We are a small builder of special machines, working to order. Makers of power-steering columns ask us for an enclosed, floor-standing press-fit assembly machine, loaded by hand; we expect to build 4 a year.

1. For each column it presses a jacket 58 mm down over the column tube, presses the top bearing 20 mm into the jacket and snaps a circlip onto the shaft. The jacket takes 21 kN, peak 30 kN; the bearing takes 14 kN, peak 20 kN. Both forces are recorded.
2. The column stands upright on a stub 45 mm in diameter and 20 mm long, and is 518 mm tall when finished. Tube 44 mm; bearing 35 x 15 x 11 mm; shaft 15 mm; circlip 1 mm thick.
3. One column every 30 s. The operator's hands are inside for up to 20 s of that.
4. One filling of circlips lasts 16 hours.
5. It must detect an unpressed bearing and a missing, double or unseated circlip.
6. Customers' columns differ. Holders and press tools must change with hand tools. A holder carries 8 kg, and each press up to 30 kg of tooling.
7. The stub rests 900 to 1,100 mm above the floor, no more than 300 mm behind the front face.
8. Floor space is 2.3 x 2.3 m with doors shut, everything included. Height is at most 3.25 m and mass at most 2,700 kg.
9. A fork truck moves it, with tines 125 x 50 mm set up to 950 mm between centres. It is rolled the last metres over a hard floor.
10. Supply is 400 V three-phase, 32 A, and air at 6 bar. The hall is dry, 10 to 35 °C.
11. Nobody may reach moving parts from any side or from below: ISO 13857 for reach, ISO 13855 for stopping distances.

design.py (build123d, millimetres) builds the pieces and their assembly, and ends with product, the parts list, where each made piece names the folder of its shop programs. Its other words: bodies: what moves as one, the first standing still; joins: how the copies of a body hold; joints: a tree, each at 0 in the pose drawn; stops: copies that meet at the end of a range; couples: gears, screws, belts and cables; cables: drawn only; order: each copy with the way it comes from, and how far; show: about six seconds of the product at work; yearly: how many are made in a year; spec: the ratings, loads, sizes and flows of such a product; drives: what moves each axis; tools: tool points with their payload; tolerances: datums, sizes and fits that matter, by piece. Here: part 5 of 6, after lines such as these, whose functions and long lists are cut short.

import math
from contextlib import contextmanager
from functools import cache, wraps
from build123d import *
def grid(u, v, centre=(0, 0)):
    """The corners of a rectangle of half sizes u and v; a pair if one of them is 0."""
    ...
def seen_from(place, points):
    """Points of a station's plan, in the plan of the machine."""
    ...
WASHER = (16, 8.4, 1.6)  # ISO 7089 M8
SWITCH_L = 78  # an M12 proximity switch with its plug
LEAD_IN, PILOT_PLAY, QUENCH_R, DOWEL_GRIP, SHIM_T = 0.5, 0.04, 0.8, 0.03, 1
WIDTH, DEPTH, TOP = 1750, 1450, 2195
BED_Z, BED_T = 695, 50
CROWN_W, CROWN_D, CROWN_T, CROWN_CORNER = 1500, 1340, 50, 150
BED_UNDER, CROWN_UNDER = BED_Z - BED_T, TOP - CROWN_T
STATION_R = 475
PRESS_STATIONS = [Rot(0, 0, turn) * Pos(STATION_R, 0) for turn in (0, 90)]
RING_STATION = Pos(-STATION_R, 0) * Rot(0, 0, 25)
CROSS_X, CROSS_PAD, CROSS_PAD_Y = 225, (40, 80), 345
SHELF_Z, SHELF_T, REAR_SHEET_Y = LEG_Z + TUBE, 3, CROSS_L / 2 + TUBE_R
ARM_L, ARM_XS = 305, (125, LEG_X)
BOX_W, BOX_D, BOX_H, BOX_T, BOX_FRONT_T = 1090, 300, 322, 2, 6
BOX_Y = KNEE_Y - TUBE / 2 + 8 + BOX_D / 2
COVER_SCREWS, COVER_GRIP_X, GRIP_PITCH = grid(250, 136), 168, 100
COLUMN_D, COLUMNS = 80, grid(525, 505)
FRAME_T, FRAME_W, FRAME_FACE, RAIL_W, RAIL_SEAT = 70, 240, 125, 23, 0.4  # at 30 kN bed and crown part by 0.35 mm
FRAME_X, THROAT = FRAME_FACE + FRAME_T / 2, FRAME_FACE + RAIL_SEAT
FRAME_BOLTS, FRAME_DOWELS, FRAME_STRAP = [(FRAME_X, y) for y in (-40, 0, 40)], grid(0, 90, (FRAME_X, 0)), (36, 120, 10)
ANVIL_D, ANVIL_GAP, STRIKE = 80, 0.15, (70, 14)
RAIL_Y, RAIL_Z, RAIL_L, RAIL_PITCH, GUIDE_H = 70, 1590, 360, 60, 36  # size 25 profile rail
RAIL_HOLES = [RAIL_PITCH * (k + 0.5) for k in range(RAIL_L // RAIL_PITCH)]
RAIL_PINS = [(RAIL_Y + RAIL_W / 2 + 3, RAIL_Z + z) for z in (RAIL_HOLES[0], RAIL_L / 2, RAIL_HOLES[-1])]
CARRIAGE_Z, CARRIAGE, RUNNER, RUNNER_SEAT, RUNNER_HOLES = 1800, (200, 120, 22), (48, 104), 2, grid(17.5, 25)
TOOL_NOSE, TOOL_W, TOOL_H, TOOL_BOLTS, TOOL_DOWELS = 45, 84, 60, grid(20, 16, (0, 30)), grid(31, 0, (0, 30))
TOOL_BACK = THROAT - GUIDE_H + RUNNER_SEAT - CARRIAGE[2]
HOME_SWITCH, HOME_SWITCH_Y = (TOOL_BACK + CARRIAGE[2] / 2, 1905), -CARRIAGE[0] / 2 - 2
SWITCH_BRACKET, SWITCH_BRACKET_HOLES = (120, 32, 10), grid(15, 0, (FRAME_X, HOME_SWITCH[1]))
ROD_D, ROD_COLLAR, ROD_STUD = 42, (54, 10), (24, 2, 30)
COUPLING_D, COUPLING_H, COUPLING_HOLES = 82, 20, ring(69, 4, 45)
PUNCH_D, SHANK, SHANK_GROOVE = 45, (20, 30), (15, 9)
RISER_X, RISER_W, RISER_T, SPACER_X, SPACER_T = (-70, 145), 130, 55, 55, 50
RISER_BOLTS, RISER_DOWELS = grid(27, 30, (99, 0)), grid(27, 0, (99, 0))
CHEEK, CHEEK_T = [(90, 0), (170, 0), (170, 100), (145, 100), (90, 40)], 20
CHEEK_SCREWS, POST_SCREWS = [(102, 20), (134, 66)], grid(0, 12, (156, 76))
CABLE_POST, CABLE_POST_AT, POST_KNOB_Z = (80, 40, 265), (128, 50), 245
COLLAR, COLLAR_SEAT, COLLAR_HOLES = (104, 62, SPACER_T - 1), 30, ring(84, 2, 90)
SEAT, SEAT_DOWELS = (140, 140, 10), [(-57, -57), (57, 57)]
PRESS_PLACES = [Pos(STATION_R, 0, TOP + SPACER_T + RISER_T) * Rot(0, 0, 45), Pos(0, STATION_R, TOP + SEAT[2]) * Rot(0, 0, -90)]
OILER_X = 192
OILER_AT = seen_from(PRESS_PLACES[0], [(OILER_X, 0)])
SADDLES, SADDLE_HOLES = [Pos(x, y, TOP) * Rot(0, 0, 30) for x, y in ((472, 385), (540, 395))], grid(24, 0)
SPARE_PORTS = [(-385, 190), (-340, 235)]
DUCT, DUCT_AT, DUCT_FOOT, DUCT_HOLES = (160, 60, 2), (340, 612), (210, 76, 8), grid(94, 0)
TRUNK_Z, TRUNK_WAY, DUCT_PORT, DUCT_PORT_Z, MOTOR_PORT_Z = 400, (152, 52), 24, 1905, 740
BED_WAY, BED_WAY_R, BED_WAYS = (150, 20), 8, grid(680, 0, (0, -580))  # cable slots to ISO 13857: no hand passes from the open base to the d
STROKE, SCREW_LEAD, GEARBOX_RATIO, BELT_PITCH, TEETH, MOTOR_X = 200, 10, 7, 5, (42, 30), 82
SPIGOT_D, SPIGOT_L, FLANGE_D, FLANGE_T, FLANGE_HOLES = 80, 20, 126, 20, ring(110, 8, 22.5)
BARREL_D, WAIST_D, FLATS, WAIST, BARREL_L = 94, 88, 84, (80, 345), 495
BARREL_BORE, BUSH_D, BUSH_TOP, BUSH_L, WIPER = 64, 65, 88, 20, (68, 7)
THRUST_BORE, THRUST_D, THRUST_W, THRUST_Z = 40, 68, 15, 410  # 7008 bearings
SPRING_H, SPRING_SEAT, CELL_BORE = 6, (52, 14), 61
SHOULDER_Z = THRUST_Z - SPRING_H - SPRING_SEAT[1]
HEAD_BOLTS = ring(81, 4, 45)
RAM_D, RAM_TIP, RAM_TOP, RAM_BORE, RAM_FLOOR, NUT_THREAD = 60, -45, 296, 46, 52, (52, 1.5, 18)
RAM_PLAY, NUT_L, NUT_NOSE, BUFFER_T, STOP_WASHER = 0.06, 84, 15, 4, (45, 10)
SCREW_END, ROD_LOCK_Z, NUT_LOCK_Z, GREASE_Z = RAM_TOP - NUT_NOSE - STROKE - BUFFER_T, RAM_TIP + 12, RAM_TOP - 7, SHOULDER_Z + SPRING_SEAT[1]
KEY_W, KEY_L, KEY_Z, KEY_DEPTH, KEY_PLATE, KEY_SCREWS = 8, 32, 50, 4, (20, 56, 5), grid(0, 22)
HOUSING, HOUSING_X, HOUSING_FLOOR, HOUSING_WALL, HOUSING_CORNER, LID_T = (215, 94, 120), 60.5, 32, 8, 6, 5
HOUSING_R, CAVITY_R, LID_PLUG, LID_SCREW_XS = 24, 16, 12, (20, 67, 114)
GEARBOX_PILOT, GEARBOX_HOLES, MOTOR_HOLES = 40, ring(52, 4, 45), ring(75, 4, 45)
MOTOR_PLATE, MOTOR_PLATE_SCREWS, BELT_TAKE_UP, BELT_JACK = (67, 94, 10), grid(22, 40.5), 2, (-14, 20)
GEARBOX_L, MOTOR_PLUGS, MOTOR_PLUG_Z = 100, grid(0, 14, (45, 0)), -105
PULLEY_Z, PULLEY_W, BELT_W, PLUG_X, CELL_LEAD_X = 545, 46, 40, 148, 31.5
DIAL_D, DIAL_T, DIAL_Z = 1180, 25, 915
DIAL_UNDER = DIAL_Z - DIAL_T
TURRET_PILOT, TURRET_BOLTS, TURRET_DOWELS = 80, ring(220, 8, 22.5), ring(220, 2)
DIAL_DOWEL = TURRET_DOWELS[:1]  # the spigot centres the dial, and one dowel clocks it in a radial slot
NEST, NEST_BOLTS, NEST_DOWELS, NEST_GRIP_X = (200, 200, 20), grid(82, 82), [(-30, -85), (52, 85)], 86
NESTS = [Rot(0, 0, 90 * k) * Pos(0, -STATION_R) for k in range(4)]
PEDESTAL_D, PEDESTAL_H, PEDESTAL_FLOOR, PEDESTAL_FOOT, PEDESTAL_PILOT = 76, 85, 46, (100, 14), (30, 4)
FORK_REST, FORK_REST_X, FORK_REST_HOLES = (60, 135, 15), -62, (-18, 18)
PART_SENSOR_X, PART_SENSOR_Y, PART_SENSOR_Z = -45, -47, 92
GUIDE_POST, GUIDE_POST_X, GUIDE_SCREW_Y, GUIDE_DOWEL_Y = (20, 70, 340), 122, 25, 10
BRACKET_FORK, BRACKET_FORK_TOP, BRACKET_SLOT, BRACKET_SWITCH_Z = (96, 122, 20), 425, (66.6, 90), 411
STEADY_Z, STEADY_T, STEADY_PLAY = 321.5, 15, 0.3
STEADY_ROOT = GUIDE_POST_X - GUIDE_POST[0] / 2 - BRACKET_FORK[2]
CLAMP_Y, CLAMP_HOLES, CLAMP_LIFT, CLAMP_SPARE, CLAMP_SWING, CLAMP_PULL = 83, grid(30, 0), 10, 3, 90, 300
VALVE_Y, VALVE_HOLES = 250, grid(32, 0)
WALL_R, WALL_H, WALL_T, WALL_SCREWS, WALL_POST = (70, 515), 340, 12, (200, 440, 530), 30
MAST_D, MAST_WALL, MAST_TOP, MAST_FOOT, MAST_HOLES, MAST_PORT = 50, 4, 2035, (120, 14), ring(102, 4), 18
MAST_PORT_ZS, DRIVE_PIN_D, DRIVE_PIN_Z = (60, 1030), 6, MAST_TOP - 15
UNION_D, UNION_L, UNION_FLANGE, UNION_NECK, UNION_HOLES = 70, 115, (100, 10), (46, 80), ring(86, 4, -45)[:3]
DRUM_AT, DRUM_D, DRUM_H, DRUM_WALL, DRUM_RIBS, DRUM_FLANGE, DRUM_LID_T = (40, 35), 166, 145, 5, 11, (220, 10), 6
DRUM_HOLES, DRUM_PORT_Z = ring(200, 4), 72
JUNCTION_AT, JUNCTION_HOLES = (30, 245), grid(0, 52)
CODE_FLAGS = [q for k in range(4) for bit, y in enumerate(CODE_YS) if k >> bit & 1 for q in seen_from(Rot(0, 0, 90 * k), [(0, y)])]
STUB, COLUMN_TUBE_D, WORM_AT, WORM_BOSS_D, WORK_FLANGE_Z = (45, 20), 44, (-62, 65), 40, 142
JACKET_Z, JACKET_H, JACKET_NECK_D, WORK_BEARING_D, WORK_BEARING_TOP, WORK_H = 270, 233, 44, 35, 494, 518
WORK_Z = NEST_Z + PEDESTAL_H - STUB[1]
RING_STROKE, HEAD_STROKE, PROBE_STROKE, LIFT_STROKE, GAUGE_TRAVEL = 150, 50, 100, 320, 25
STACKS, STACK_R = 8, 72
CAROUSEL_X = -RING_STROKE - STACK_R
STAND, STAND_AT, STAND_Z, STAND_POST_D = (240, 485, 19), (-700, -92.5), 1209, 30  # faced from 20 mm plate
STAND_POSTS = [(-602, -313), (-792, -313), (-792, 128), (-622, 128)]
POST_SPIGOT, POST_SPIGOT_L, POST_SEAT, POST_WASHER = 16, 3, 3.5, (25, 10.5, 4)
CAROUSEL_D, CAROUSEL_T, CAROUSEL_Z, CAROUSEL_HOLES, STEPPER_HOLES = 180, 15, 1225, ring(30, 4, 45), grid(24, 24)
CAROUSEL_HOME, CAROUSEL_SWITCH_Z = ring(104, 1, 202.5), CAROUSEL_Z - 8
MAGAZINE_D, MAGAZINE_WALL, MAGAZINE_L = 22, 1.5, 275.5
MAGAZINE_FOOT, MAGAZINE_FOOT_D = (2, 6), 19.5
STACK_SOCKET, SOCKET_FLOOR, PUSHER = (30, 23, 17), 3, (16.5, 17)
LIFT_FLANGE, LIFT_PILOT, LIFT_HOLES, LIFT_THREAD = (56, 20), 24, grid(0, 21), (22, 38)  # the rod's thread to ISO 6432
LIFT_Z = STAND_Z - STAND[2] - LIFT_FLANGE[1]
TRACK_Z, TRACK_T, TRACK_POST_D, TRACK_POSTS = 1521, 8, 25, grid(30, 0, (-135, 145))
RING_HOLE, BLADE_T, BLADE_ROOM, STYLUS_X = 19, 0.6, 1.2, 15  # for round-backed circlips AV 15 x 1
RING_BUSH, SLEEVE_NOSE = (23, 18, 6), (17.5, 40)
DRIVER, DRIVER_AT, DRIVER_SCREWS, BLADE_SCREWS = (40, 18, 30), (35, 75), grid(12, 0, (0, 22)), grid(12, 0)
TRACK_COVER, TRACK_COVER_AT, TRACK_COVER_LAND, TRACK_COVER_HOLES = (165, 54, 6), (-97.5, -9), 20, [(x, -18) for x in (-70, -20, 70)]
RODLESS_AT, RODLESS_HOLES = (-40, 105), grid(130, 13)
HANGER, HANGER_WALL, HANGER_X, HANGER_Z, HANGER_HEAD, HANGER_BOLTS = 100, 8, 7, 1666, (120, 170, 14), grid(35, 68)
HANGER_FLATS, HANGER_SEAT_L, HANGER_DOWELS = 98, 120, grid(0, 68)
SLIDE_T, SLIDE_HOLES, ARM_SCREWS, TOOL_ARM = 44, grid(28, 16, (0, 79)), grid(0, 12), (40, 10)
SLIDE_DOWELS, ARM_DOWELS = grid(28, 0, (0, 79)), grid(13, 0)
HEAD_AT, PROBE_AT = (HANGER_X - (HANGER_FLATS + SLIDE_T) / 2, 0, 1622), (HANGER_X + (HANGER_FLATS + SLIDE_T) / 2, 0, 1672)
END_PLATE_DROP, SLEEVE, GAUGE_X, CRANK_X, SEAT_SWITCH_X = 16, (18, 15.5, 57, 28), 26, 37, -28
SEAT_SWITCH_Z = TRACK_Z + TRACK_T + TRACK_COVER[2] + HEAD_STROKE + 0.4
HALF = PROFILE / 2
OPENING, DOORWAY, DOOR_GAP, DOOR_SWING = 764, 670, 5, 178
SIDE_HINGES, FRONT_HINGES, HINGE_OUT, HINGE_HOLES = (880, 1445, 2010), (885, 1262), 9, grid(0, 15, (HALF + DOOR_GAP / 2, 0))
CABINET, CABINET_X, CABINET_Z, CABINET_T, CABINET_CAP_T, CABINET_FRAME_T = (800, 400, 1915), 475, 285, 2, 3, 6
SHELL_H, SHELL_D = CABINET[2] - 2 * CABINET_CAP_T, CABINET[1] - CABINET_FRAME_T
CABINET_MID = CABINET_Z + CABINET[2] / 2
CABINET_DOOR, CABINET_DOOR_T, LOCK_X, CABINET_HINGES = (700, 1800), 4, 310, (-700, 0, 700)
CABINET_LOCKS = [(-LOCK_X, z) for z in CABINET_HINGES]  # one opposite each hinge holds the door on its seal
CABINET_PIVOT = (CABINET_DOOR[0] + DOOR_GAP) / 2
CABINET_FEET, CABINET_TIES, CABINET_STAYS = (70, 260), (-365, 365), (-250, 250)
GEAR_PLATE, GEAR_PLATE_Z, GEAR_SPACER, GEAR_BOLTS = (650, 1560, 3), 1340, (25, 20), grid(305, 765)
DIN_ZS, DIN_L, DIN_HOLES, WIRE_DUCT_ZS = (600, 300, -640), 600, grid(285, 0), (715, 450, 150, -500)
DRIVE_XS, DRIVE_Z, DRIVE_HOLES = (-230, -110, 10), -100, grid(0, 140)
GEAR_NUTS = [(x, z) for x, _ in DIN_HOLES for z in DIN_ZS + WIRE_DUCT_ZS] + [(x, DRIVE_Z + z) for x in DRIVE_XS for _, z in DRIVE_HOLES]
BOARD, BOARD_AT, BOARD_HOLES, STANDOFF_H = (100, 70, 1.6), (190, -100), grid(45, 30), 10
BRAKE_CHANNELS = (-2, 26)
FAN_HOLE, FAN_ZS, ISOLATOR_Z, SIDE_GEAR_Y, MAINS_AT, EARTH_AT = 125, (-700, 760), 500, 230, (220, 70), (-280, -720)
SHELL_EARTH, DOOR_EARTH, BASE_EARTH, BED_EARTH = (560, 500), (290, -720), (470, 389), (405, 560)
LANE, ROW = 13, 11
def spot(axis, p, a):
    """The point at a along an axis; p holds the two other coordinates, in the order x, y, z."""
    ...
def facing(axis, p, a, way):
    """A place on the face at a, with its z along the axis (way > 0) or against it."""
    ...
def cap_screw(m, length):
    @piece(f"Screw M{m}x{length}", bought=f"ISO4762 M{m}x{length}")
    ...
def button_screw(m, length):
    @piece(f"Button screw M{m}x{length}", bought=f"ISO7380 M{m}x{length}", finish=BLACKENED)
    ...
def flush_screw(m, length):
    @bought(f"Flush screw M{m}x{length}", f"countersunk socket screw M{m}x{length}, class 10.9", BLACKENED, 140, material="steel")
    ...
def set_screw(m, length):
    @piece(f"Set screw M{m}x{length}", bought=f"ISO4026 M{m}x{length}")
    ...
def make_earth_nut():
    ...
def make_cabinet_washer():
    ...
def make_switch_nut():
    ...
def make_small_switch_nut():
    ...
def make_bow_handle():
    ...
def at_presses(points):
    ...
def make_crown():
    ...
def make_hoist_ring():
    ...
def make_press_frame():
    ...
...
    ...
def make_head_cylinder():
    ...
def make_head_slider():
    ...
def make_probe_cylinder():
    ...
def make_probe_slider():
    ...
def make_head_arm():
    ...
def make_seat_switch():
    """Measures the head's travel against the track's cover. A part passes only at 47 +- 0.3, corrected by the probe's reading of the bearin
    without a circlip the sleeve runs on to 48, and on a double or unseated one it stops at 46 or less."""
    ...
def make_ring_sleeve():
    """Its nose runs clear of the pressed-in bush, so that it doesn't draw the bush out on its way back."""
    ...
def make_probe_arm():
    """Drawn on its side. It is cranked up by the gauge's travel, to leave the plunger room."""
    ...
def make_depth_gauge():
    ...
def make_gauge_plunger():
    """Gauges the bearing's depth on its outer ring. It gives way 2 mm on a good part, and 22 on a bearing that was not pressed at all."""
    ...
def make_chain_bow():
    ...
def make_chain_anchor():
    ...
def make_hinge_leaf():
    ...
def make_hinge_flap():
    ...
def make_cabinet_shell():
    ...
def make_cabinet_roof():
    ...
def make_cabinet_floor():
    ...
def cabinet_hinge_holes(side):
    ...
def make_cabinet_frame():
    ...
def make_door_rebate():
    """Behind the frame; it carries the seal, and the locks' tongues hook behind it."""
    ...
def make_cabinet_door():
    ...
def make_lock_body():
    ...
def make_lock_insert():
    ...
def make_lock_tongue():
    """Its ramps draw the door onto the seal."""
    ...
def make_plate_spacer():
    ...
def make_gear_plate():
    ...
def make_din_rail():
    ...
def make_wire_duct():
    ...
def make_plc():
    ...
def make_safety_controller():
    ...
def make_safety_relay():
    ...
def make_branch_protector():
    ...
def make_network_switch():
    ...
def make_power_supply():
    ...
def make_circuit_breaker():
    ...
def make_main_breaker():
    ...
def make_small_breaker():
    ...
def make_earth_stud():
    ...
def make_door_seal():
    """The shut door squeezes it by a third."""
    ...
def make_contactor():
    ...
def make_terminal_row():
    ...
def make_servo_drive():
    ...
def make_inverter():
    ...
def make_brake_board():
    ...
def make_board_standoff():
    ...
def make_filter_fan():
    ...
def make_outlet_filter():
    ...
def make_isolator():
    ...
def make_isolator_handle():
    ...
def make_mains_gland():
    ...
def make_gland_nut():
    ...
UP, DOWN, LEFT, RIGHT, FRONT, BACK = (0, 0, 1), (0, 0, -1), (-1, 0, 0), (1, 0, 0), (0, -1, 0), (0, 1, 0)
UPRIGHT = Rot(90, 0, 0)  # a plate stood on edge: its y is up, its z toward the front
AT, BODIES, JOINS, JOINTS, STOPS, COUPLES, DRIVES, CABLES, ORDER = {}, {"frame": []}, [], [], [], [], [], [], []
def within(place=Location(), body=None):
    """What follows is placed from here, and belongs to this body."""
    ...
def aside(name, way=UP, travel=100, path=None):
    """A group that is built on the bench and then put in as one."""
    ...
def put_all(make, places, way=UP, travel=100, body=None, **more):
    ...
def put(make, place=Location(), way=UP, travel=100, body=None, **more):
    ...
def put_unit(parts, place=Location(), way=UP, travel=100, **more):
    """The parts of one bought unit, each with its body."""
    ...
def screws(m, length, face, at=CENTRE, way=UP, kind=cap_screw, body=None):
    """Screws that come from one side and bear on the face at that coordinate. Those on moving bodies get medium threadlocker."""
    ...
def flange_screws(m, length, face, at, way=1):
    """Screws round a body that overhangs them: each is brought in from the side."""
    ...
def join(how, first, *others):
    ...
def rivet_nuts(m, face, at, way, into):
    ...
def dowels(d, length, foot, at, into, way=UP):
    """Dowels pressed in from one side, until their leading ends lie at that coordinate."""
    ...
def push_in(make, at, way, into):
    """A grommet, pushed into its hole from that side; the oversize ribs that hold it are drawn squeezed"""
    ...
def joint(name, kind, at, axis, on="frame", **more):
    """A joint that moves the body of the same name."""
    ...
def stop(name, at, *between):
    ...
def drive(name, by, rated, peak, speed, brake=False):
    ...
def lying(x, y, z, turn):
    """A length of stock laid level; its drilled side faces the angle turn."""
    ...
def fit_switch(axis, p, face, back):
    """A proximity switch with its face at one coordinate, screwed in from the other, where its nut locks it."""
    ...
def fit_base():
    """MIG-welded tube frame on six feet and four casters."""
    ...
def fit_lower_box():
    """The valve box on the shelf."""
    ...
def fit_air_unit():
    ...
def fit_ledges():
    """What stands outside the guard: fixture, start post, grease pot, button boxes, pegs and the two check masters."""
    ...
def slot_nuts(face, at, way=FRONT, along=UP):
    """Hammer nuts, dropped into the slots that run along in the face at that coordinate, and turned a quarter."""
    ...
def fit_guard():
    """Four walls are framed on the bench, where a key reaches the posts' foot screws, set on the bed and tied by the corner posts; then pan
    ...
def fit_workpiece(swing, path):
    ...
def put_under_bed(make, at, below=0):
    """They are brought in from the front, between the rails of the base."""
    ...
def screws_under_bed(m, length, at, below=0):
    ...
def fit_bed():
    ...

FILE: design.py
def fit_press_frames():
    """Their rails overhang the dial, so they follow it."""
    for station in PRESS_STATIONS:
        with within(station), aside("press frame", path=[(0, 0, 30), (300, 0, 0)]):
            upright = put(make_press_frame, Pos(FRAME_X, 0, BED_Z))
            dowels(10, 30, CROWN_UNDER - 15, FRAME_DOWELS, upright)
            dowels(6, 20, THROAT + 15.5, RAIL_PINS, upright, LEFT)
            put_all(make_guide_rail, [Pos(THROAT, y, RAIL_Z) for y in (-RAIL_Y, RAIL_Y)], LEFT)
            screws(6, 25, THROAT - 13, [(y, RAIL_Z + z) for z in RAIL_HOLES for y in (-RAIL_Y, RAIL_Y)], LEFT)
    for station in PRESS_STATIONS:
        put(make_frame_strap, station * Pos(FRAME_X, 0, BED_UNDER - FRAME_STRAP[2]), path=[(0, 0, -200), (0, -DEPTH - 100, 0)])
    screws_under_bed(16, 90, at_presses(FRAME_BOLTS), FRAME_STRAP[2])


def fit_dial(turret):
    """The dial is dressed on the bench and lowered onto the turret's spigot; it is turned against its dowel before the screws are tightened."""
    with within(body="table"):
        dowels(10, 30, DIAL_UNDER - 15, DIAL_DOWEL, turret)
        with aside("dial", travel=1400):
            dial = put(make_dial, Pos(0, 0, DIAL_UNDER))
            screws(8, 16, DIAL_UNDER, CODE_FLAGS, DOWN)
            with within(Pos(0, 0, DIAL_Z)):
                with aside("mast"):
                    join("weld", put(make_mast_foot), mast := put(make_mast, Pos(0, 0, MAST_FOOT[1])))
                    dowels(DRIVE_PIN_D, MAST_D, -MAST_D / 2, [(0, DRIVE_PIN_Z - DIAL_Z)], mast, RIGHT)
                    for way in (LEFT, RIGHT, FRONT, BACK):
                        for z in MAST_PORT_ZS:
                            push_in(make_mast_grommet, (way[0] * MAST_D / 2, way[1] * MAST_D / 2, MAST_FOOT[1] + z), way, mast)
                screws(6, 25, MAST_FOOT[1], MAST_HOLES)
            for k, nest in enumerate(NESTS):
                with within(nest * Pos(0, 0, DIAL_Z)):
                    put(make_pad_shim, Pos(0, 0, -DIAL_T - SHIM_T), DOWN)
                    put(make_strike_pad, facing("z", (0, 0), -DIAL_T - SHIM_T, -1), DOWN)
                    screws(8, 20, 8.5 - DIAL_T - SHIM_T - STRIKE[1], way=DOWN)
                    dowels(10, 30, -16, NEST_DOWELS, dial)
                    fit_nest(f"clamp {k + 1}")
                    with within(Pos(0, VALVE_Y)):
                        put(make_nest_valve)
                        screws(6, 20, 6, VALVE_HOLES)
                with within(Rot(0, 0, 90 * k + 45) * Pos(0, 0, DIAL_Z)):
                    put(make_partition, Pos(0, WALL_T / 2) * UPRIGHT)
                    put(make_partition_post, Pos(WALL_SCREWS[2], 0))
                    screws(6, 40, -DIAL_T, [(r, 0) for r in WALL_SCREWS], DOWN)
                    screws(6, 45, WALL_R[1] + WALL_POST, [(0, WALL_H - 40)], RIGHT)
        screws(10, 40, DIAL_Z, TURRET_BOLTS)

def fit_nest(clamp):
    top = NEST[2]
    with aside("nest"):
        plate = put(make_nest_plate)
        put_all(make_bow_handle, [Pos(x, 0, top) for x in (-NEST_GRIP_X, NEST_GRIP_X)])
        screws(5, 25, 5.5, grid(NEST_GRIP_X, GRIP_PITCH / 2), DOWN)
        put(make_fork_rest, lying(FORK_REST_X - FORK_REST[2] / 2, WORM_AT[0], top, 90))
        screws(6, 25, 6.5, [(FORK_REST_X, WORM_AT[0] + y) for y in FORK_REST_HOLES], DOWN)
        put(make_part_sensor, facing("x", (PART_SENSOR_Y, top + PART_SENSOR_Z), PART_SENSOR_X, 1), LEFT)
        put(make_switch_nut, facing("x", (PART_SENSOR_Y, top + PART_SENSOR_Z), FORK_REST_X - FORK_REST[2] / 2, -1), LEFT)
        pedestal = put(make_pedestal, Pos(0, 0, top))
        screws(10, 65, top + PEDESTAL_FLOOR)
        dowels(6, 20, top - 10, grid(0, GUIDE_DOWEL_Y, (GUIDE_POST_X, 0)), plate)
        with aside("column guide"), within(Pos(0, 0, top)):
            dowels(6, 50, STEADY_ROOT - 12, grid(GUIDE_DOWEL_Y, 0, (0, STEADY_Z)), put(make_steady_fork, Pos(0, 0, STEADY_Z)), RIGHT)
            put(make_bracket_fork, lying(STEADY_ROOT, 0, 0, 90), RIGHT)
            put(make_guide_post, Pos(GUIDE_POST_X, 0), RIGHT)
            screws(6, 55, GUIDE_POST_X + GUIDE_POST[0] / 2, grid(GUIDE_SCREW_Y, 0, (0, STEADY_Z)), RIGHT)
            fit_switch("y", (STEADY_ROOT + BRACKET_FORK[2] / 2, BRACKET_SWITCH_Z), BRACKET_SLOT[0] / 2 + 1, BRACKET_FORK[0] / 2)
        screws(8, 25, 8.5, grid(0, GUIDE_SCREW_Y, (GUIDE_POST_X, 0)), DOWN)
    screws(10, 30, top - 10.5, NEST_BOLTS)
    with within(Pos(0, 0, WORK_Z - DIAL_Z)):
        work, jacket = fit_workpiece(0, [(0, 0, 90), (0, -200, 0)])
        join("rests", work, pedestal)
        join("rests", put(make_bearing_collar, Pos(0, 0, JACKET_Z + JACKET_H)), jacket)
    with within(Pos(0, CLAMP_Y, top)):
        cylinder = put_unit([(make_clamp_body, None), (make_clamp_arm, clamp)], path=[(0, 0, 10), (0, 110, 0), (0, 0, 600)])
        screws(6, 20, 10, CLAMP_HOLES)
        lead = CLAMP_LIFT * 360 / CLAMP_SWING
        torque = round(CLAMP_PULL * lead / 2000 / math.pi, 1)
        joint(clamp, "screw", (0, 0, 150), UP, "table", range=[0, CLAMP_SWING], pitch=lead)
        drive(clamp, cylinder, torque, torque, 180)
        stop(clamp, 0, cylinder[1], work)
        stop(clamp, CLAMP_SWING, *cylinder)


def air_slide(name, cylinder, at, way, stroke, newtons, speed, checked=True):
    """A cylinder's axis, which ends where its piston meets the caps."""
    joint(name, "slide", at, way, range=[0, stroke])
    drive(name, cylinder, newtons, newtons, speed, checked)
    for end in (0, stroke):
        stop(name, end, *cylinder)


def fit_feeder():
    """Eight stacks on a carousel. One is lifted against the track's cover, and the blade strips its top circlip."""
    under = STAND_Z - STAND[2]
    put_all(make_stand_post, [Pos(*p, BED_Z) for p in STAND_POSTS])
    put_under_bed(make_post_washer, STAND_POSTS)
    screws_under_bed(10, 70, STAND_POSTS, POST_WASHER[2])
    with aside("feeder", travel=900):
        put(make_stand_plate, Pos(*STAND_AT, under))
        with within(RING_STATION):
            with within(Pos(-RING_STROKE, 0, LIFT_Z)):
                put(make_lift_flange, way=DOWN)
                screws(6, 30, 0, LIFT_HOLES, DOWN)
                lifter = put_unit([(make_lift_cylinder, None), (make_lift_rod, "stack lift")], way=DOWN)
                put(make_stack_pusher, Pos(0, 0, LIFT_THREAD[0]), body="stack lift")
                air_slide("stack lift", lifter, (0, 0, 0), UP, LIFT_STROKE, 120, 300)
            with within(Pos(CAROUSEL_X, 0)):
                motor = put_unit([(make_carousel_motor, None), (make_carousel_flange, "magazine change")], Pos(0, 0, under), DOWN)
                screws(5, 30, STAND_Z, STEPPER_HOLES)
                fit_switch("z", CAROUSEL_HOME[0], CAROUSEL_SWITCH_Z, under)
                joint("magazine change", "hinge", (0, 0, under), UP)
                drive("magazine change", motor, 12, 16, 90)
                with within(Pos(0, 0, CAROUSEL_Z + CAROUSEL_T), "magazine change"):
                    with aside("carousel"):
                        disc = put(make_carousel, Pos(0, 0, -CAROUSEL_T))
                        screws(6, 12, -CAROUSEL_T, CAROUSEL_HOME, DOWN)  # the home switch finds its head, and then the motor its encoder's index
                    screws(5, 25, 0, CAROUSEL_HOLES)
                    for k in range(STACKS):
                        with within(Rot(0, 0, 360 * k / STACKS) * Pos(STACK_R, 0)):
                            socket = put(make_magazine_socket)
                            join("press", socket, disc)
                            with aside("magazine"), within(Pos(0, 0, SOCKET_FLOOR)):
                                join("press", foot := put(make_magazine_foot), put(make_magazine, Pos(0, 0, MAGAZINE_FOOT[0])))
                                if k:
                                    join("rests", put(make_circlip_stack, Pos(0, 0, MAGAZINE_FOOT[1]), travel=300), foot)
                            screws(4, 5, MAGAZINE_D / 2 + 5, [(0, STACK_SOCKET[1] - 8)], RIGHT, set_screw)
            put_all(make_track_post, [Pos(*p, STAND_Z) for p in TRACK_POSTS])
            screws(8, 30, under, TRACK_POSTS, DOWN)
    screws(10, 25, STAND_Z - 10.5, STAND_POSTS)
    with within(RING_STATION * Pos(0, 0, TRACK_Z + TRACK_T)):
        with aside("ring slide"):
            track = put(make_ring_track, Pos(0, 0, -TRACK_T))
            join("press", put(make_ring_bush, Pos(0, 0, -RING_BUSH[2])), track)
            with within(Pos(*RODLESS_AT)):
                cylinder = put_unit([(make_slide_cylinder, None), (make_slide_carriage, "ring slide")])
                screws(5, 45, 40, RODLESS_HOLES)  # they end inside the track, under which the work passes
                air_slide("ring slide", cylinder, (-RING_STROKE / 2, 0, 24), RIGHT, RING_STROKE, 180, 200, False)
            with within(Pos(-RING_STROKE, 0, 1 - BLADE_T), "ring slide"):
                put(make_stripper_blade)
                with within(Pos(*DRIVER_AT, BLADE_T)):
                    put(make_blade_driver)
                    screws(4, 25, -DRIVER[1] / 2, DRIVER_SCREWS, FRONT)
                    screws(4, 10, -BLADE_T, BLADE_SCREWS, DOWN, button_screw)
            with within(Pos(*TRACK_COVER_AT)):
                put(make_track_cover, Rot(180, 0, 0))
                screws(5, 12, TRACK_COVER[2], TRACK_COVER_HOLES)
        screws(8, 20, 0, TRACK_POSTS)


def fit_guided_slide(name, at, parts, hanger, side, stroke):
    """A guided cylinder on one face of the hanger, with its energy chain."""
    with within(Pos(*at)):
        dowels(8, 20, -sum(side) * (SLIDE_T / 2 + HANGER_WALL), SLIDE_DOWELS, hanger, side)
        cylinder = put_unit(zip(parts, (None, name)), way=side)
        screws(8, 55, sum(side) * SLIDE_T / 2, SLIDE_HOLES, side)
        put_unit([(make_chain_anchor, None), (make_chain_bow, name)], way=FRONT)
        screws(4, 8, -78, grid(6, 0, (7, 60)), FRONT, button_screw)
        screws(4, 12, -80, grid(6, 0, (6, -8)), FRONT, body=name)
        air_slide(name, cylinder, (0, 0, 50), DOWN, stroke, 290, 150)


def fit_crown():
    with aside("crown", travel=900):
        crown = put(make_crown, Pos(0, 0, CROWN_UNDER))
        push_in(make_crown_grommet, (*DUCT_AT, TOP), UP, crown)
        with within(PRESS_PLACES[0] * Pos(0, 0, -RISER_T - SPACER_T)):
            put(make_ram_collar)
            screws(6, 40, COLLAR_SEAT, COLLAR_HOLES)
            dowels(10, 80, -15, RISER_DOWELS, crown)
            put(make_riser_spacer)
            put(make_riser_block, Pos(0, 0, SPACER_T))
            screws(16, 120, -CROWN_T, RISER_BOLTS, DOWN)
        with within(RING_STATION):
            with within(Pos(HANGER_X, 0)):
                dowels(10, 30, CROWN_UNDER + 17, HANGER_DOWELS, crown, DOWN)
                with aside("hanger", DOWN):
                    join("weld", hanger := put(make_hanger, Pos(0, 0, HANGER_Z)), put(make_hanger_head, Pos(0, 0, CROWN_UNDER - HANGER_HEAD[2])))
                screws(10, 35, CROWN_UNDER - HANGER_HEAD[2], HANGER_BOLTS, DOWN)
            fit_guided_slide("ring head", HEAD_AT, (make_head_cylinder, make_head_slider), hanger, LEFT, HEAD_STROKE)
            arm_z = HEAD_AT[2] - END_PLATE_DROP - TOOL_ARM[1]
            with within(Pos(0, 0, arm_z), "ring head"):
                with aside("ring tool", DOWN):
                    dowels(6, 20, 0, seen_from(Pos(HEAD_AT[0], 0), ARM_DOWELS), put(make_head_arm))
                    put(make_ring_sleeve, Pos(0, 0, 3), DOWN)
                    screws(6, 16, TOOL_ARM[1])
                    put(make_seat_switch, Pos(SEAT_SWITCH_X, 0, SEAT_SWITCH_Z - arm_z))
                    put(make_small_switch_nut, Pos(SEAT_SWITCH_X, 0, TOOL_ARM[1]))
                screws(6, 16, 6.5, seen_from(Pos(HEAD_AT[0], 0), ARM_SCREWS), DOWN)
            fit_guided_slide("check probe", PROBE_AT, (make_probe_cylinder, make_probe_slider), hanger, RIGHT, PROBE_STROKE)
            with within(Pos(0, 0, PROBE_AT[2] - END_PLATE_DROP - TOOL_ARM[1]), "check probe"):
                with aside("probe tool", DOWN, 160):
                    dowels(6, 20, 0, seen_from(Pos(PROBE_AT[0], 0), ARM_DOWELS), put(make_probe_arm, UPRIGHT))
                    gauge = put_unit([(make_depth_gauge, None), (make_gauge_plunger, "stylus")], Pos(GAUGE_X, 0, GAUGE_TRAVEL), DOWN, 160)
                    screws(4, 5, GAUGE_X - 8.99, [(0, GAUGE_TRAVEL + TOOL_ARM[1] / 2)], LEFT, set_screw)
                screws(6, 16, 6.5, seen_from(Pos(PROBE_AT[0], 0), ARM_SCREWS), DOWN)
                joint("stylus", "slide", (GAUGE_X, 0, GAUGE_TRAVEL + 10), UP, "check probe", range=[0, GAUGE_TRAVEL], holds_by="load")
                for end in (0, GAUGE_TRAVEL):
                    stop("stylus", end, *gauge)
    put_all(make_hoist_ring, [Pos(*p, TOP) * Rot(0, 0, 45) for p in COLUMNS])
    screws(16, 80, TOP, at_presses(FRAME_BOLTS), kind=flush_screw)
    with within(PRESS_PLACES[0] * Pos(0, 0, -RISER_T - SPACER_T)):
        for side in (-1, 1):
            put(make_riser_cheek, Pos(0, side * (RISER_W + CHEEK_T) / 2 + CHEEK_T / 2) * UPRIGHT)
            screws(8, 30, side * (RISER_W / 2 + CHEEK_T), CHEEK_SCREWS, (0, side, 0))
    with within(PRESS_PLACES[1] * Pos(0, 0, -SEAT[2])):
        dowels(10, 30, -21, SEAT_DOWELS, crown)
        put(make_press_seat)


def fit_roof():
    with within(PRESS_PLACES[0] * Pos(0, 0, -RISER_T - SPACER_T)):
        with within(Pos(CABLE_POST_AT[0], (RISER_W + CABLE_POST[1]) / 2 + CHEEK_T, CABLE_POST_AT[1])), aside("cable post", BACK):
            rivet_nuts(6, CABLE_POST[0] / 2, [(0, POST_KNOB_Z)], RIGHT, put(make_cable_post))
            put(make_cable_knob, facing("x", (0, POST_KNOB_Z), CABLE_POST[0] / 2, 1), RIGHT)
        screws(6, 16, RISER_W / 2 + CHEEK_T + 3, POST_SCREWS, BACK)
    put(make_lubricator, Pos(*OILER_AT[0], TOP))
    put_all(make_blanking_plug, [Pos(*p, TOP) for p in SPARE_PORTS])
    for saddle in SADDLES:
        with within(saddle):
            put(make_cable_saddle)
            screws(5, 16, 5, SADDLE_HOLES)
    with within(Pos(*DRUM_AT, TOP)):
        with aside("drum", travel=300):
            flange, drum = put(make_drum_flange), put(make_drum, Pos(0, 0, DRUM_FLANGE[1]))
            join("weld", drum, flange, put(make_drum_lid, Pos(0, 0, DRUM_FLANGE[1] + DRUM_H)))
            push_in(make_duct_grommet, (0, DRUM_D / 2, DRUM_FLANGE[1] + DRUM_PORT_Z), BACK, drum)
            put(make_breather, Pos(0, 0, DRUM_FLANGE[1] + DRUM_H + DRUM_LID_T))
            with within(Pos(*DRUM_AT).inverse()):
                put_unit([(make_feed_through_stator, None), (make_feed_through_rotor, "table")], way=DOWN)
                screws(6, 20, -UNION_FLANGE[1], UNION_HOLES, DOWN)
        screws(6, 20, DRUM_FLANGE[1], DRUM_HOLES)
    with within(Pos(*JUNCTION_AT, TOP)):
        put(make_junction_box)
        screws(6, 16, 4, JUNCTION_HOLES)


def fit_press(name, place, rated, peak, speed):
    """Motor, planetary gearbox, belt, ball screw, ram. The thrust returns through the bearings and the load cell."""
    spindle, output, rotor = (f"{name} {part}" for part in ("screw", "pulley", "rotor"))
    bearings_top, floor = THRUST_Z + 4 * THRUST_W, BARREL_L + HOUSING_FLOOR
    with within(place):
        with aside(name, travel=200):  # the push rod is turned into the ram by its tommy hole as the press comes down
            barrel = put(make_press_barrel)
            for make, z in ((make_ram_bush, BUSH_TOP - BUSH_L), (make_ram_bush, WIPER[1] - SPIGOT_L), (make_ram_wiper, -SPIGOT_L)):
                join("press", put(make, Pos(0, 0, z), DOWN, 120), barrel)
            with aside("ram and screw", travel=560):
                screw, nut = put_unit([(make_ball_screw, spindle), (make_ball_nut, name)])
                with within(Pos(0, 0, SCREW_END), spindle):
                    join("press", lower := put(make_lower_buffer, way=DOWN), screw)
                    put(make_stop_washer, Pos(0, 0, -STOP_WASHER[1]), DOWN)
                    screws(12, 30, -STOP_WASHER[1], way=DOWN)
                with within(body=name):
                    put(make_ram, way=DOWN, travel=260)
                    screws(4, 3, NUT_THREAD[0] / 2 + 3, [(0, NUT_LOCK_Z)], BACK, set_screw)
                    screws(6, 16, ROD_STUD[0] / 2 + 16, [(0, ROD_LOCK_Z)], BACK, set_screw)  # tightened on the push rod later, with the ram run out
            put(make_ram_key, Pos(0, FLATS / 2, KEY_Z) * UPRIGHT, BACK)
            screws(4, 12, FLATS / 2 + KEY_PLATE[2], [(x, KEY_Z + z) for x, z in KEY_SCREWS], BACK)
            upper = put(make_upper_buffer, Pos(0, 0, RAM_TOP + NUT_L), travel=230)
            join("press", upper, barrel)
            put(make_spring_seat, Pos(0, 0, SHOULDER_Z), travel=220)
            put(make_grease_fitting, facing("y", (0, GREASE_Z), FLATS / 2, 1), BACK)
            put(make_preload_spring, Pos(0, 0, THRUST_Z - SPRING_H), travel=200)
            join("press", put_unit([(make_thrust_outer_rings, None), (make_thrust_inner_rings, spindle)], Pos(0, 0, THRUST_Z), travel=200)[1], screw)
            put(make_locknut, Pos(0, 0, bearings_top), travel=150, body=spindle)
            put(make_load_cell, Pos(0, 0, bearings_top), travel=150)
            put(make_belt_housing, Pos(0, 0, BARREL_L), travel=120)
            screws(8, 45, floor, HEAD_BOLTS)
            put(make_load_cell_socket, Pos(PLUG_X, 0, BARREL_L), DOWN)
            with within(Pos(MOTOR_X, 0, BARREL_L)):
                with aside("gearmotor", DOWN, 110):
                    _, carrier, sun = put_unit([(make_gearbox_case, None), (make_planet_carrier, output), (make_sun_pinion, rotor)])
                    motor = put_unit([(make_servo_stator, None), (make_servo_rotor, rotor), (make_servo_brake, None), (make_servo_encoder, None)], Pos(0, 0, -GEARBOX_L), DOWN)
                    flange_screws(5, 16, -GEARBOX_L - 8, MOTOR_HOLES, -1)
                    put(make_motor_plate, travel=120)
                    screws(5, 12, -5.5, GEARBOX_HOLES)
                screws(5, 20, -MOTOR_PLATE[2], MOTOR_PLATE_SCREWS, DOWN)
                screws(6, 30, 30 + math.sqrt(GEARBOX_PILOT ** 2 / 4 - (BELT_JACK[0] + 2.5) ** 2), [BELT_JACK], BACK, set_screw)
            shafts = ((0, spindle), (MOTOR_X, output))
            for make, (x, body) in zip((make_screw_key, make_gearbox_key), shafts):
                put(make, Pos(x, 0, PULLEY_Z + 4), body=body, path=[(10, 0, 0), (0, 0, 100)])
            with aside("belt and pulleys"):
                pulleys = [put(make, Pos(x, 0, PULLEY_Z), body=body) for make, (x, body) in zip((make_screw_pulley, make_motor_pulley), shafts)]
                belt = put(make_timing_belt, Pos(0, 0, PULLEY_Z + (PULLEY_W - BELT_W) / 2))
            for x, body in shafts:
                put(make_end_washer, Pos(x, 0, PULLEY_Z + PULLEY_W), body=body)
                screws(6, 16, PULLEY_Z + PULLEY_W + 4, [(x, 0)], body=body)
            put(make_belt_lid, Pos(0, 0, BARREL_L + HOUSING[2]) * Rot(180, 0, 0))
            for side in (FRONT, BACK):
                screws(4, 16, sum(side) * HOUSING[1] / 2, [(x, BARREL_L + HOUSING[2] - LID_PLUG / 2) for x in LID_SCREW_XS], side, button_screw)
        flange_screws(8, 40 if place is PRESS_PLACES[0] else 50, FLANGE_T, FLANGE_HOLES)
        joint(name, "slide", (0, 0, BUSH_TOP / 2), DOWN, range=[0, STROKE])
        joint(spindle, "hinge", (0, 0, THRUST_Z), UP)
        joint(output, "hinge", (MOTOR_X, 0, BARREL_L), UP)
        joint(rotor, "hinge", (MOTOR_X, 0, BARREL_L - 150), UP)
    stop(name, 0, nut, upper)
    stop(name, STROKE, nut, lower)
    COUPLES.append({"follows": spindle, "drive": name, "ratio": 360 / SCREW_LEAD, "between": [screw, nut], "unit": True})
    COUPLES.append({"follows": output, "drive": spindle, "between": pulleys[::-1], "belt": belt})
    COUPLES.append({"follows": rotor, "drive": output, "ratio": GEARBOX_RATIO, "between": [sun, carrier], "unit": True})
    drive(name, motor[:2], rated, peak, speed, brake=True)


def fit_carriage(name, station, rod, tool):
    """The tool carriage on its two rails, coupled to the ram with float."""
    top, middle = CARRIAGE_Z + TOOL_H, CARRIAGE_Z + CARRIAGE[1] / 2
    with within(station):
        put(make_switch_bracket, Pos(spot("y", HOME_SWITCH, -FRAME_W / 2)) * UPRIGHT, FRONT)
        screws(6, 20, -FRAME_W / 2 - SWITCH_BRACKET[2], SWITCH_BRACKET_HOLES, FRONT)
        fit_switch("y", HOME_SWITCH, HOME_SWITCH_Y, -FRAME_W / 2 - SWITCH_BRACKET[2])
        with within(body=name), aside("carriage", travel=700):
            dowels(8, 20, TOOL_BACK - 10, [(y, CARRIAGE_Z + z) for y, z in TOOL_DOWELS], put(make_tool_block, Pos(0, 0, CARRIAGE_Z)), RIGHT)
            put(make_carriage_plate, lying(TOOL_BACK, 0, middle, 90), RIGHT)
            screws(10, 35, TOOL_BACK + CARRIAGE[2], [(y, CARRIAGE_Z + z) for y, z in TOOL_BOLTS], RIGHT)
            put_all(make_runner_block, [Pos(THROAT, y, middle) for y in (-RAIL_Y, RAIL_Y)], RIGHT)
            screws(6, 20, TOOL_BACK + 6.5, [(y + u, middle + v) for u, v in RUNNER_HOLES for y in (-RAIL_Y, RAIL_Y)], LEFT)
            put(tool, Pos(0, 0, CARRIAGE_Z), DOWN)
            screws(8, 16, -SHANK_GROOVE[0] / 2 - 16, [(0, CARRIAGE_Z + SHANK[1] / 2)], LEFT, set_screw)
            put(rod, Pos(0, 0, top))
            put(make_coupling_ring, Pos(0, 0, top), travel=450)
            screws(6, 30, top + COUPLING_H, COUPLING_HOLES)


CABINET_PLACE = lying(CABINET_X, DEPTH / 2, CABINET_MID, 180)
GEAR_PLACE = CABINET_PLACE * Pos(0, GEAR_PLATE_Z - CABINET_MID, CABINET_T + GEAR_SPACER[1] + GEAR_PLATE[2])
RAIL_GEAR = [[(make_plc, -160), (make_safety_controller, 10), (make_safety_relay, 60), (make_network_switch, 100), (make_branch_protector, 153), (make_power_supply, 220)],
             [*zip((make_circuit_breaker, make_circuit_breaker, make_small_breaker), DRIVE_XS), (make_contactor, 85), (make_contactor, 145), (make_small_breaker, 205), (make_main_breaker, 265)],
             [(make_terminal_row, -150)]]

def fit_cabinet():
    def on_side(z):
        return Pos(CABINET[0] / 2, z, SIDE_GEAR_Y - CABINET[1]) * Rot(0, 90, 0)

    floor_place, door_place = Pos(CABINET_X, DEPTH / 2, CABINET_Z), CABINET_PLACE * Pos(0, 0, CABINET[1])
    lock_places = dict(zip(("lower cabinet lock", "cabinet lock", "upper cabinet lock"), CABINET_LOCKS))
    with aside("cabinet", BACK, 450):
        floor, shell = put(make_cabinet_floor, floor_place), put(make_cabinet_shell, CABINET_PLACE)
        roof = put(make_cabinet_roof, Pos(0, 0, CABINET_CAP_T + SHELL_H) * floor_place)
        with within(GEAR_PLACE):
            join("weld", shell, floor, roof, *put_all(make_plate_spacer, [Pos(*p, -GEAR_SPACER[1] - GEAR_PLATE[2]) for p in GEAR_BOLTS], travel=400))
        with within(CABINET_PLACE * Pos(0, 0, SHELL_D)), aside("door frame"):
            rebate, frame = put(make_door_rebate), put(make_cabinet_frame)
        join("weld", frame, rebate, shell, floor, roof)
        join("weld", put(make_earth_stud, facing("y", SHELL_EARTH, DEPTH / 2 + CABINET_T, 1), BACK, 450), shell)
        push_in(make_cable_entry, (DUCT_AT[0], DEPTH / 2, TRUNK_Z), FRONT, shell)
    feet = [(x, DEPTH / 2 + y) for x in ARM_XS for y in CABINET_FEET]
    put_all(make_cabinet_washer, [Pos(*p, CABINET_Z + CABINET_CAP_T) for p in feet], travel=20)
    screws(8, 20, CABINET_Z + CABINET_CAP_T + WASHER[2], feet)
    screws(8, 16, DEPTH / 2 + CABINET_T, [(CABINET_X + x, BED_Z - BED_T / 2) for x in CABINET_TIES], BACK)
    screws(6, 12, DEPTH / 2 + CABINET_T, [(CABINET_X + x, TOP - HALF) for x in CABINET_STAYS], BACK, button_screw)
    put(make_mains_gland, floor_place * Pos(*MAINS_AT), DOWN)
    put(make_gland_nut, floor_place * Pos(*MAINS_AT, CABINET_CAP_T), path=[(0, 0, 100), (0, 500, 0)])
    with within(door_place):
        handle = put(make_isolator_handle, on_side(ISOLATOR_Z), RIGHT)
        join("clamp", handle, shell, put(make_isolator, on_side(ISOLATOR_Z), path=[(-100, 0, 0), (0, 0, 300)]))
    with within(GEAR_PLACE):
        with aside("gear plate", travel=450):
            rivet_nuts(5, 0, GEAR_NUTS, UP, put(make_gear_plate, Pos(0, 0, -GEAR_PLATE[2])))
            put_all(make_wire_duct, [Pos(0, z) for z in WIRE_DUCT_ZS])
            screws(5, 12, 2, [(x, z) for x, _ in DIN_HOLES for z in WIRE_DUCT_ZS])
            for z, devices in zip(DIN_ZS, RAIL_GEAR):
                with within(Pos(0, z)):
                    rail = put(make_din_rail)
                    screws(5, 12, 1, DIN_HOLES)
                    for make, x in devices:
                        join("clamp", put(make, Pos(x, 0)), rail)
            for make, x in zip((make_servo_drive, make_servo_drive, make_inverter), DRIVE_XS):
                with within(Pos(x, DRIVE_Z)):
                    put(make)
                    screws(5, 16, 3, DRIVE_HOLES)
            with within(Pos(*BOARD_AT)):
                put_all(make_board_standoff, [Pos(*p) for p in BOARD_HOLES])
                put(make_brake_board, Pos(0, 0, STANDOFF_H))
                screws(3, 6, STANDOFF_H + BOARD[2], BOARD_HOLES)
            screws(6, 10, 0, [EARTH_AT])
            put(make_earth_nut, facing("z", EARTH_AT, -GEAR_PLATE[2], -1), DOWN)
        screws(8, 16, 0, GEAR_BOLTS)
    with within(door_place):
        join("glue", seal := put(make_door_seal, Pos(0, 0, -CABINET_FRAME_T)), rebate)
        with within(body="cabinet door"), aside("cabinet door"):
            door = put(make_cabinet_door, Pos(0, 0, -CABINET_DOOR_T))
            join("weld", put(make_earth_stud, facing("z", DOOR_EARTH, -CABINET_DOOR_T, -1), DOWN), door)
            rivet_nuts(6, 0, cabinet_hinge_holes(-1), UP, door)
            locks = {name: put_unit([(make_lock_body, "cabinet door"), (make_lock_insert, name)], Pos(*at)) for name, at in lock_places.items()}
            for lock_body, _ in locks.values():
                join("clamp", lock_body, door)
        for z in CABINET_HINGES:
            put_unit([(make_hinge_leaf, None), (make_hinge_flap, "cabinet door")], Pos(CABINET_PIVOT, z) * Rot(-90, 0, 0))
        screws(6, 12, 6, cabinet_hinge_holes(1), kind=button_screw)
        screws(6, 20, 6, cabinet_hinge_holes(-1), kind=button_screw, body="cabinet door")
        for name, at in lock_places.items():
            way_in = [(0, 0, -25), (0, FAN_ZS[1] - at[1], 0), (0, 0, SIDE_GEAR_Y - CABINET[1] + 38), (CABINET[0], 0, 0)]
            put(make_lock_tongue, Pos(*at), body=name, path=way_in)
            put(cap_screw(6, 10), facing("z", at, -13, -1), body=name, path=way_in)
        for make, z in zip((make_filter_fan, make_outlet_filter), FAN_ZS):
            join("clamp", put(make, on_side(z), RIGHT), shell)
        joint("cabinet door", "hinge", (CABINET_PIVOT, 0, HINGE_OUT), BACK, range=[0, DOOR_SWING], after=dict.fromkeys(locks, 90))
        for name, at in lock_places.items():
            joint(name, "hinge", (*at, 0), UP, "cabinet door", range=[0, 90], holds_by=locks[name])
        stop("cabinet door", 0, door, seal)


def fit_machine():
    fit_base()
    fit_air_unit()
    fit_dial(fit_bed())
    fit_press_frames()
    fit_feeder()
    fit_lower_box()
    fit_carriage("press 1", PRESS_STATIONS[0], make_long_push_rod, make_jacket_punch)
    fit_carriage("press 2", PRESS_STATIONS[1], make_short_push_rod, make_bearing_punch)
    fit_crown()
    fit_press("press 1", PRESS_PLACES[0], 21000, 30000, 150)
    fit_press("press 2", PRESS_PLACES[1], 14000, 20000, 150)
    fit_roof()
    fit_guard()
    fit_ledges()
    slot_nuts(DEPTH / 2, [(CABINET_X + x, TOP - HALF) for x in CABINET_STAYS], BACK, RIGHT)
    fit_cabinet()


# ======== Cables and hoses ========
POWER, SIGNAL, FEEDBACK, AIR, EARTH = "black rubber", "#8c8c8c plastic", "#3c4c3c plastic", "#50687c plastic", "#9cb428 plastic"
UNDER_BED, ON_BED, UNDER_CROWN, ON_ROOF = BED_UNDER - 22, BED_Z + 35, CROWN_UNDER - 30, TOP + 32
WIRING_Y, PORT_Z = DEPTH / 2 + 75, SHELF_Z + SHELF_T + BOX_T + 80
LOGIC_Z, POWER_Z, TERMINAL_Z = (GEAR_PLATE_Z + z for z in DIN_ZS)
DRIVE_LOW, DRIVE_HIGH = (GEAR_PLATE_Z + DRIVE_Z + z for z in (-125, 125))
DRIVE_AT = [CABINET_X - x for x in DRIVE_XS]
(PLC_X, SAFETY_X, RELAY_X, SWITCH_X, BRANCH_X, SUPPLY_X), (*_, SECOND_X, FIRST_X, SUPPLY_BREAKER_X, MAIN_X) = ([CABINET_X - x for _, x in row] for row in RAIL_GEAR[:2])


def cable(d, finish, *corners, body="frame", fixed=0):
    """A cable along straight runs, bent at 3.5 diameters. Its first fixed corners lie on the frame, the others on body."""
    corners, through = [Vector(c) for c in corners], []
    for k, here in enumerate(corners):
        legs = [leg.normalized() for leg in (here - corners[max(k - 1, 0)], corners[min(k + 1, len(corners) - 1)] - here) if leg.length]
        back = 3.5 * d * math.tan(math.radians(legs[0].get_angle(legs[-1])) / 2)
        for way, side in zip(legs, (-1, 1)):
            through.append(["frame" if k < fixed else body, [round(v, 1) for v in here + way * side * back], [round(v, 3) for v in way]])
    CABLES.append({"d": d, "finish": finish, "through": through})


def along(place, *corners):
    return [tuple((place * Pos(*c)).position) for c in corners]


def from_cabinet(x, y, z, lane, row):
    """Down from a device, and forward through the cabinet's wall in one of 11 lanes and three rows."""
    lane_x, level = DUCT_AT[0] + LANE * lane, TRUNK_Z + ROW * row
    return [(x, y, z), (x, y, 1000), (lane_x, 880, 560), (lane_x, 880, level), (lane_x, DUCT_AT[1] + 12 * row, level)]


def up_duct(x, y, z, lane, row, top):
    run = from_cabinet(x, y, z, lane, row)
    return run + [(*run[-1][:2], top)]


def from_box(port, row, x):
    """Up from a port in the valve box, and along the underside of the bed to x."""
    y, riser = BOX_Y + 25 * row, CROSS_X + math.copysign(50, port - CROSS_X) if abs(port - CROSS_X) < 45 else port
    return [(port, y, PORT_Z), (riser, y, UNDER_BED), (x, y, UNDER_BED)]


def up_bed(port, row, x, top):
    y = BED_WAYS[0][1] + 4 * row
    return from_box(port, row, x) + [(x, y, UNDER_BED), (x, y, top)]


def link(d, a, b, level, finish=POWER, y=WIRING_Y):
    """A jumper on the gear plate between two terminals (x, z), by way of that height."""
    cable(d, finish, (a[0], y, a[1]), (a[0], y, level), (b[0], y, level), (b[0], y, b[1]))


def wire_cabinet():
    mains_x, mains_y = CABINET_X + MAINS_AT[0], DEPTH / 2 + MAINS_AT[1]
    wall, side_y, isolator = CABINET_X - CABINET[0] / 2, DEPTH / 2 + SIDE_GEAR_Y, CABINET_MID + ISOLATOR_Z
    cable(16, POWER, (mains_x, mains_y, CABINET_Z - 40), (mains_x, mains_y, 380), (mains_x, 1050, 380), (wall + 50, 1050, 380), (wall + 50, 1050, 1400),
          (wall + 50, side_y, 1600), (wall + 50, side_y, isolator - 30))
    cable(6, EARTH, (mains_x, mains_y, CABINET_Z - 40), (mains_x, mains_y, TERMINAL_Z - 30))  # the earth core of the mains cable
    cable(12, POWER, (wall + 70, side_y, isolator), (MAIN_X, side_y, isolator), (MAIN_X, side_y, POWER_Z - 100), (MAIN_X, WIRING_Y, POWER_Z - 100), (MAIN_X, WIRING_Y, POWER_Z - 45))
    for d, x, level in ((12, FIRST_X, 110), (7, SUPPLY_BREAKER_X, 80)):
        link(d, (MAIN_X, POWER_Z + 45), (x, POWER_Z + 45), POWER_Z + level)
    link(10, (FIRST_X - 8, POWER_Z - 45), (SECOND_X + 8, POWER_Z - 45), POWER_Z - 95)
    for x in DRIVE_AT:
        link(10, (SECOND_X, POWER_Z + 45), (x, POWER_Z + 45), POWER_Z + 95)
        cable(10, POWER, (x, WIRING_Y, POWER_Z - 45), (x, WIRING_Y, DRIVE_HIGH))
        for source, dx, y in ((SAFETY_X, 20, 850), (SWITCH_X, 0, 835), (BRANCH_X, -20, 835)):  # safe stop; fieldbus; 24 V for its logic
            cable(5, SIGNAL, (source, y, LOGIC_Z - 30), (source, y, LOGIC_Z - 100), (x + dx, 880, POWER_Z + 100), (x + dx, 880, DRIVE_HIGH))
    cable(7, POWER, (SUPPLY_BREAKER_X, WIRING_Y, POWER_Z - 45), (SUPPLY_BREAKER_X, WIRING_Y, POWER_Z - 80), (SUPPLY_BREAKER_X, 860, POWER_Z - 80),
          (SUPPLY_X, 860, LOGIC_Z - 90), (SUPPLY_X, WIRING_Y, LOGIC_Z - 90), (SUPPLY_X, WIRING_Y, LOGIC_Z - 55))
    link(7, (SUPPLY_X, LOGIC_Z + 55), (BRANCH_X - 14, LOGIC_Z + 55), LOGIC_Z + 85, SIGNAL)
    for x in (SWITCH_X, RELAY_X, SAFETY_X, PLC_X):
        link(5, (BRANCH_X, LOGIC_Z + 55), (x, LOGIC_Z + 55), LOGIC_Z + 85, SIGNAL)
    link(4, (SAFETY_X - 10, LOGIC_Z - 55), (RELAY_X, LOGIC_Z - 55), LOGIC_Z - 72, SIGNAL, WIRING_Y + 15)
    for x in (SAFETY_X, PLC_X):
        link(5, (SWITCH_X, LOGIC_Z - 55), (x, LOGIC_Z - 55), LOGIC_Z - 85, SIGNAL)
    for x in (FIRST_X, SECOND_X):
        link(4, (SAFETY_X - 20, LOGIC_Z - 55), (x + 15, POWER_Z + 45), LOGIC_Z - 150, SIGNAL)
    fan_z = CABINET_MID + FAN_ZS[0] + FAN_HOLE / 2
    cable(5, SIGNAL, (BRANCH_X, 840, LOGIC_Z), (BRANCH_X, side_y + 45, LOGIC_Z), (wall + 30, side_y + 45, LOGIC_Z), (wall + 30, side_y + 45, fan_z))
    cable(4, SIGNAL, (FIRST_X - 15, WIRING_Y + 10, LOGIC_Z - 55), (FIRST_X - 15, WIRING_Y + 10, POWER_Z + 45))  # the brakes' 24 V, through an auxiliary contact of each contactor
    link(4, (FIRST_X - 18, POWER_Z - 45), (SECOND_X + 18, POWER_Z - 45), POWER_Z - 70, SIGNAL, WIRING_Y + 15)
    board = GEAR_PLACE * Pos(*BOARD_AT, STANDOFF_H + BOARD[2])
    cable(4, SIGNAL, *along(board, (-34, -22, 0), (-34, -22, 60), (-34, 250, 60)), (SECOND_X - 12, 822, 1490), (SECOND_X - 12, 822, POWER_Z - 45))
    for x, drive_x in zip(BRAKE_CHANNELS, DRIVE_AT):
        cable(4, SIGNAL, *along(board, (x, 24, 0), (x, 24, 80), (x, 170, 80)), (drive_x + 30, 842, 1410), (drive_x + 30, 842, DRIVE_HIGH))


def wire_earth():
    """A wire of its own from the earth terminals to gear plate, cabinet, door, base and bed."""
    def down(x, z=TERMINAL_Z - 65):
        return [(x, WIRING_Y - 20, TERMINAL_Z - 30), (x, WIRING_Y - 20, z)]

    x, z = CABINET_X - EARTH_AT[0], GEAR_PLATE_Z + EARTH_AT[1]
    cable(6, EARTH, *down(x - 45, z), (x, WIRING_Y - 20, z), *along(GEAR_PLACE, (*EARTH_AT, 6)))
    cable(6, EARTH, *down(*SHELL_EARTH), spot("y", SHELL_EARTH, DEPTH / 2 + CABINET_T + 16))
    *run, (x, _, z) = from_cabinet(0, 0, 0, 4, -1)[2:]
    cable(6, EARTH, *down(590), *run, (x, REAR_SHEET_Y + 12, z), (BASE_EARTH[0] - 3, REAR_SHEET_Y + 12, z))
    cable(6, EARTH, *down(605), *from_cabinet(0, 0, 0, 5, -1)[2:-1], (*BED_EARTH, z), (*BED_EARTH, BED_UNDER - 6))
    x, y, z = along(CABINET_PLACE, (*DOOR_EARTH, CABINET[1] - CABINET_DOOR_T - 16))[0]
    cable(5, EARTH, *down(535), (x, 1000, 620), (x, 1000, 340), (x, y - 30, 340), (x, y - 30, z), (x, y, z), body="cabinet door", fixed=5)


def wire_presses():
    plug_z, (brake_x, brake_z) = BARREL_L - GEARBOX_L + MOTOR_PLUG_Z, (CABINET_X - BOARD_AT[0], GEAR_PLATE_Z + BOARD_AT[1] - 24)
    for place, x, side, channel in zip(PRESS_PLACES, DRIVE_AT, (1, -1), BRAKE_CHANNELS):
        roof = TOP + 7 - place.position.Z
        (power, feedback), cell = ([(MOTOR_X + u, v, plug_z + 45), (MOTOR_X + u, v, plug_z)] for u, v in MOTOR_PLUGS[::-1]), [(PLUG_X, 0, BARREL_L - 120), (PLUG_X, 0, BARREL_L - 95)]
        for d, finish, start, lane, rise, end in ((10, POWER, (x - 25, 900, DRIVE_LOW), 1, 122, power), (7, FEEDBACK, (x, 900, DRIVE_LOW), 2, 136, feedback),
                                                   (5, SIGNAL, (x + 25, 900, DRIVE_LOW), 4, 147, cell), (4, SIGNAL, (brake_x - channel, 850, brake_z), 3, 110, power)):
            run = up_duct(*start, side * lane, 1, ON_ROOF)
            if side > 0:  # one saddle for motor and brake, the other for encoder and load cell
                run += along(SADDLES[end is not power], *[(-6 if lane < 3 else 6, y, 7) for y in (35, -35)])
            lead = [(start[0], DEPTH / 2 + 37, brake_z)] * (start[2] == brake_z)
            cable(d, finish, *lead, *run, *along(place, (rise, 110, roof), (rise, 110, end[0][2]), *end))
        level = BARREL_L + HOUSING_FLOOR + 10
        cable(2, SIGNAL, *along(place, (CELL_LEAD_X, 0, BARREL_L + 3), (CELL_LEAD_X, 0, level), (MOTOR_X, -24, level), (PLUG_X, 0, level), (PLUG_X, 0, BARREL_L + 12)))
    oiler = 15 - RISER_T - SPACER_T
    cable(4, AIR, *along(PRESS_PLACES[0], (OILER_X, 8, oiler), (OILER_X, 140, oiler), (0, 140, oiler), (0, 140, GREASE_Z), (0, FLATS / 2 + 14, GREASE_Z)))  # grease
    first, second = (along(station, *[spot("y", HOME_SWITCH, HOME_SWITCH_Y - SWITCH_L - out) for out in (40, 0)]) for station in PRESS_STATIONS)
    behind = STATION_R + FRAME_FACE + FRAME_T + 10
    for x, lane, turn, end in zip(DRIVE_AT, (5, -5), (behind, second[0][0]), ([(behind, *first[0][1:]), *first], second)):
        cable(4, SIGNAL, *up_duct(x, 940, DRIVE_LOW, lane, 0, DUCT_PORT_Z), (turn, DUCT_AT[1], DUCT_PORT_Z), *end)
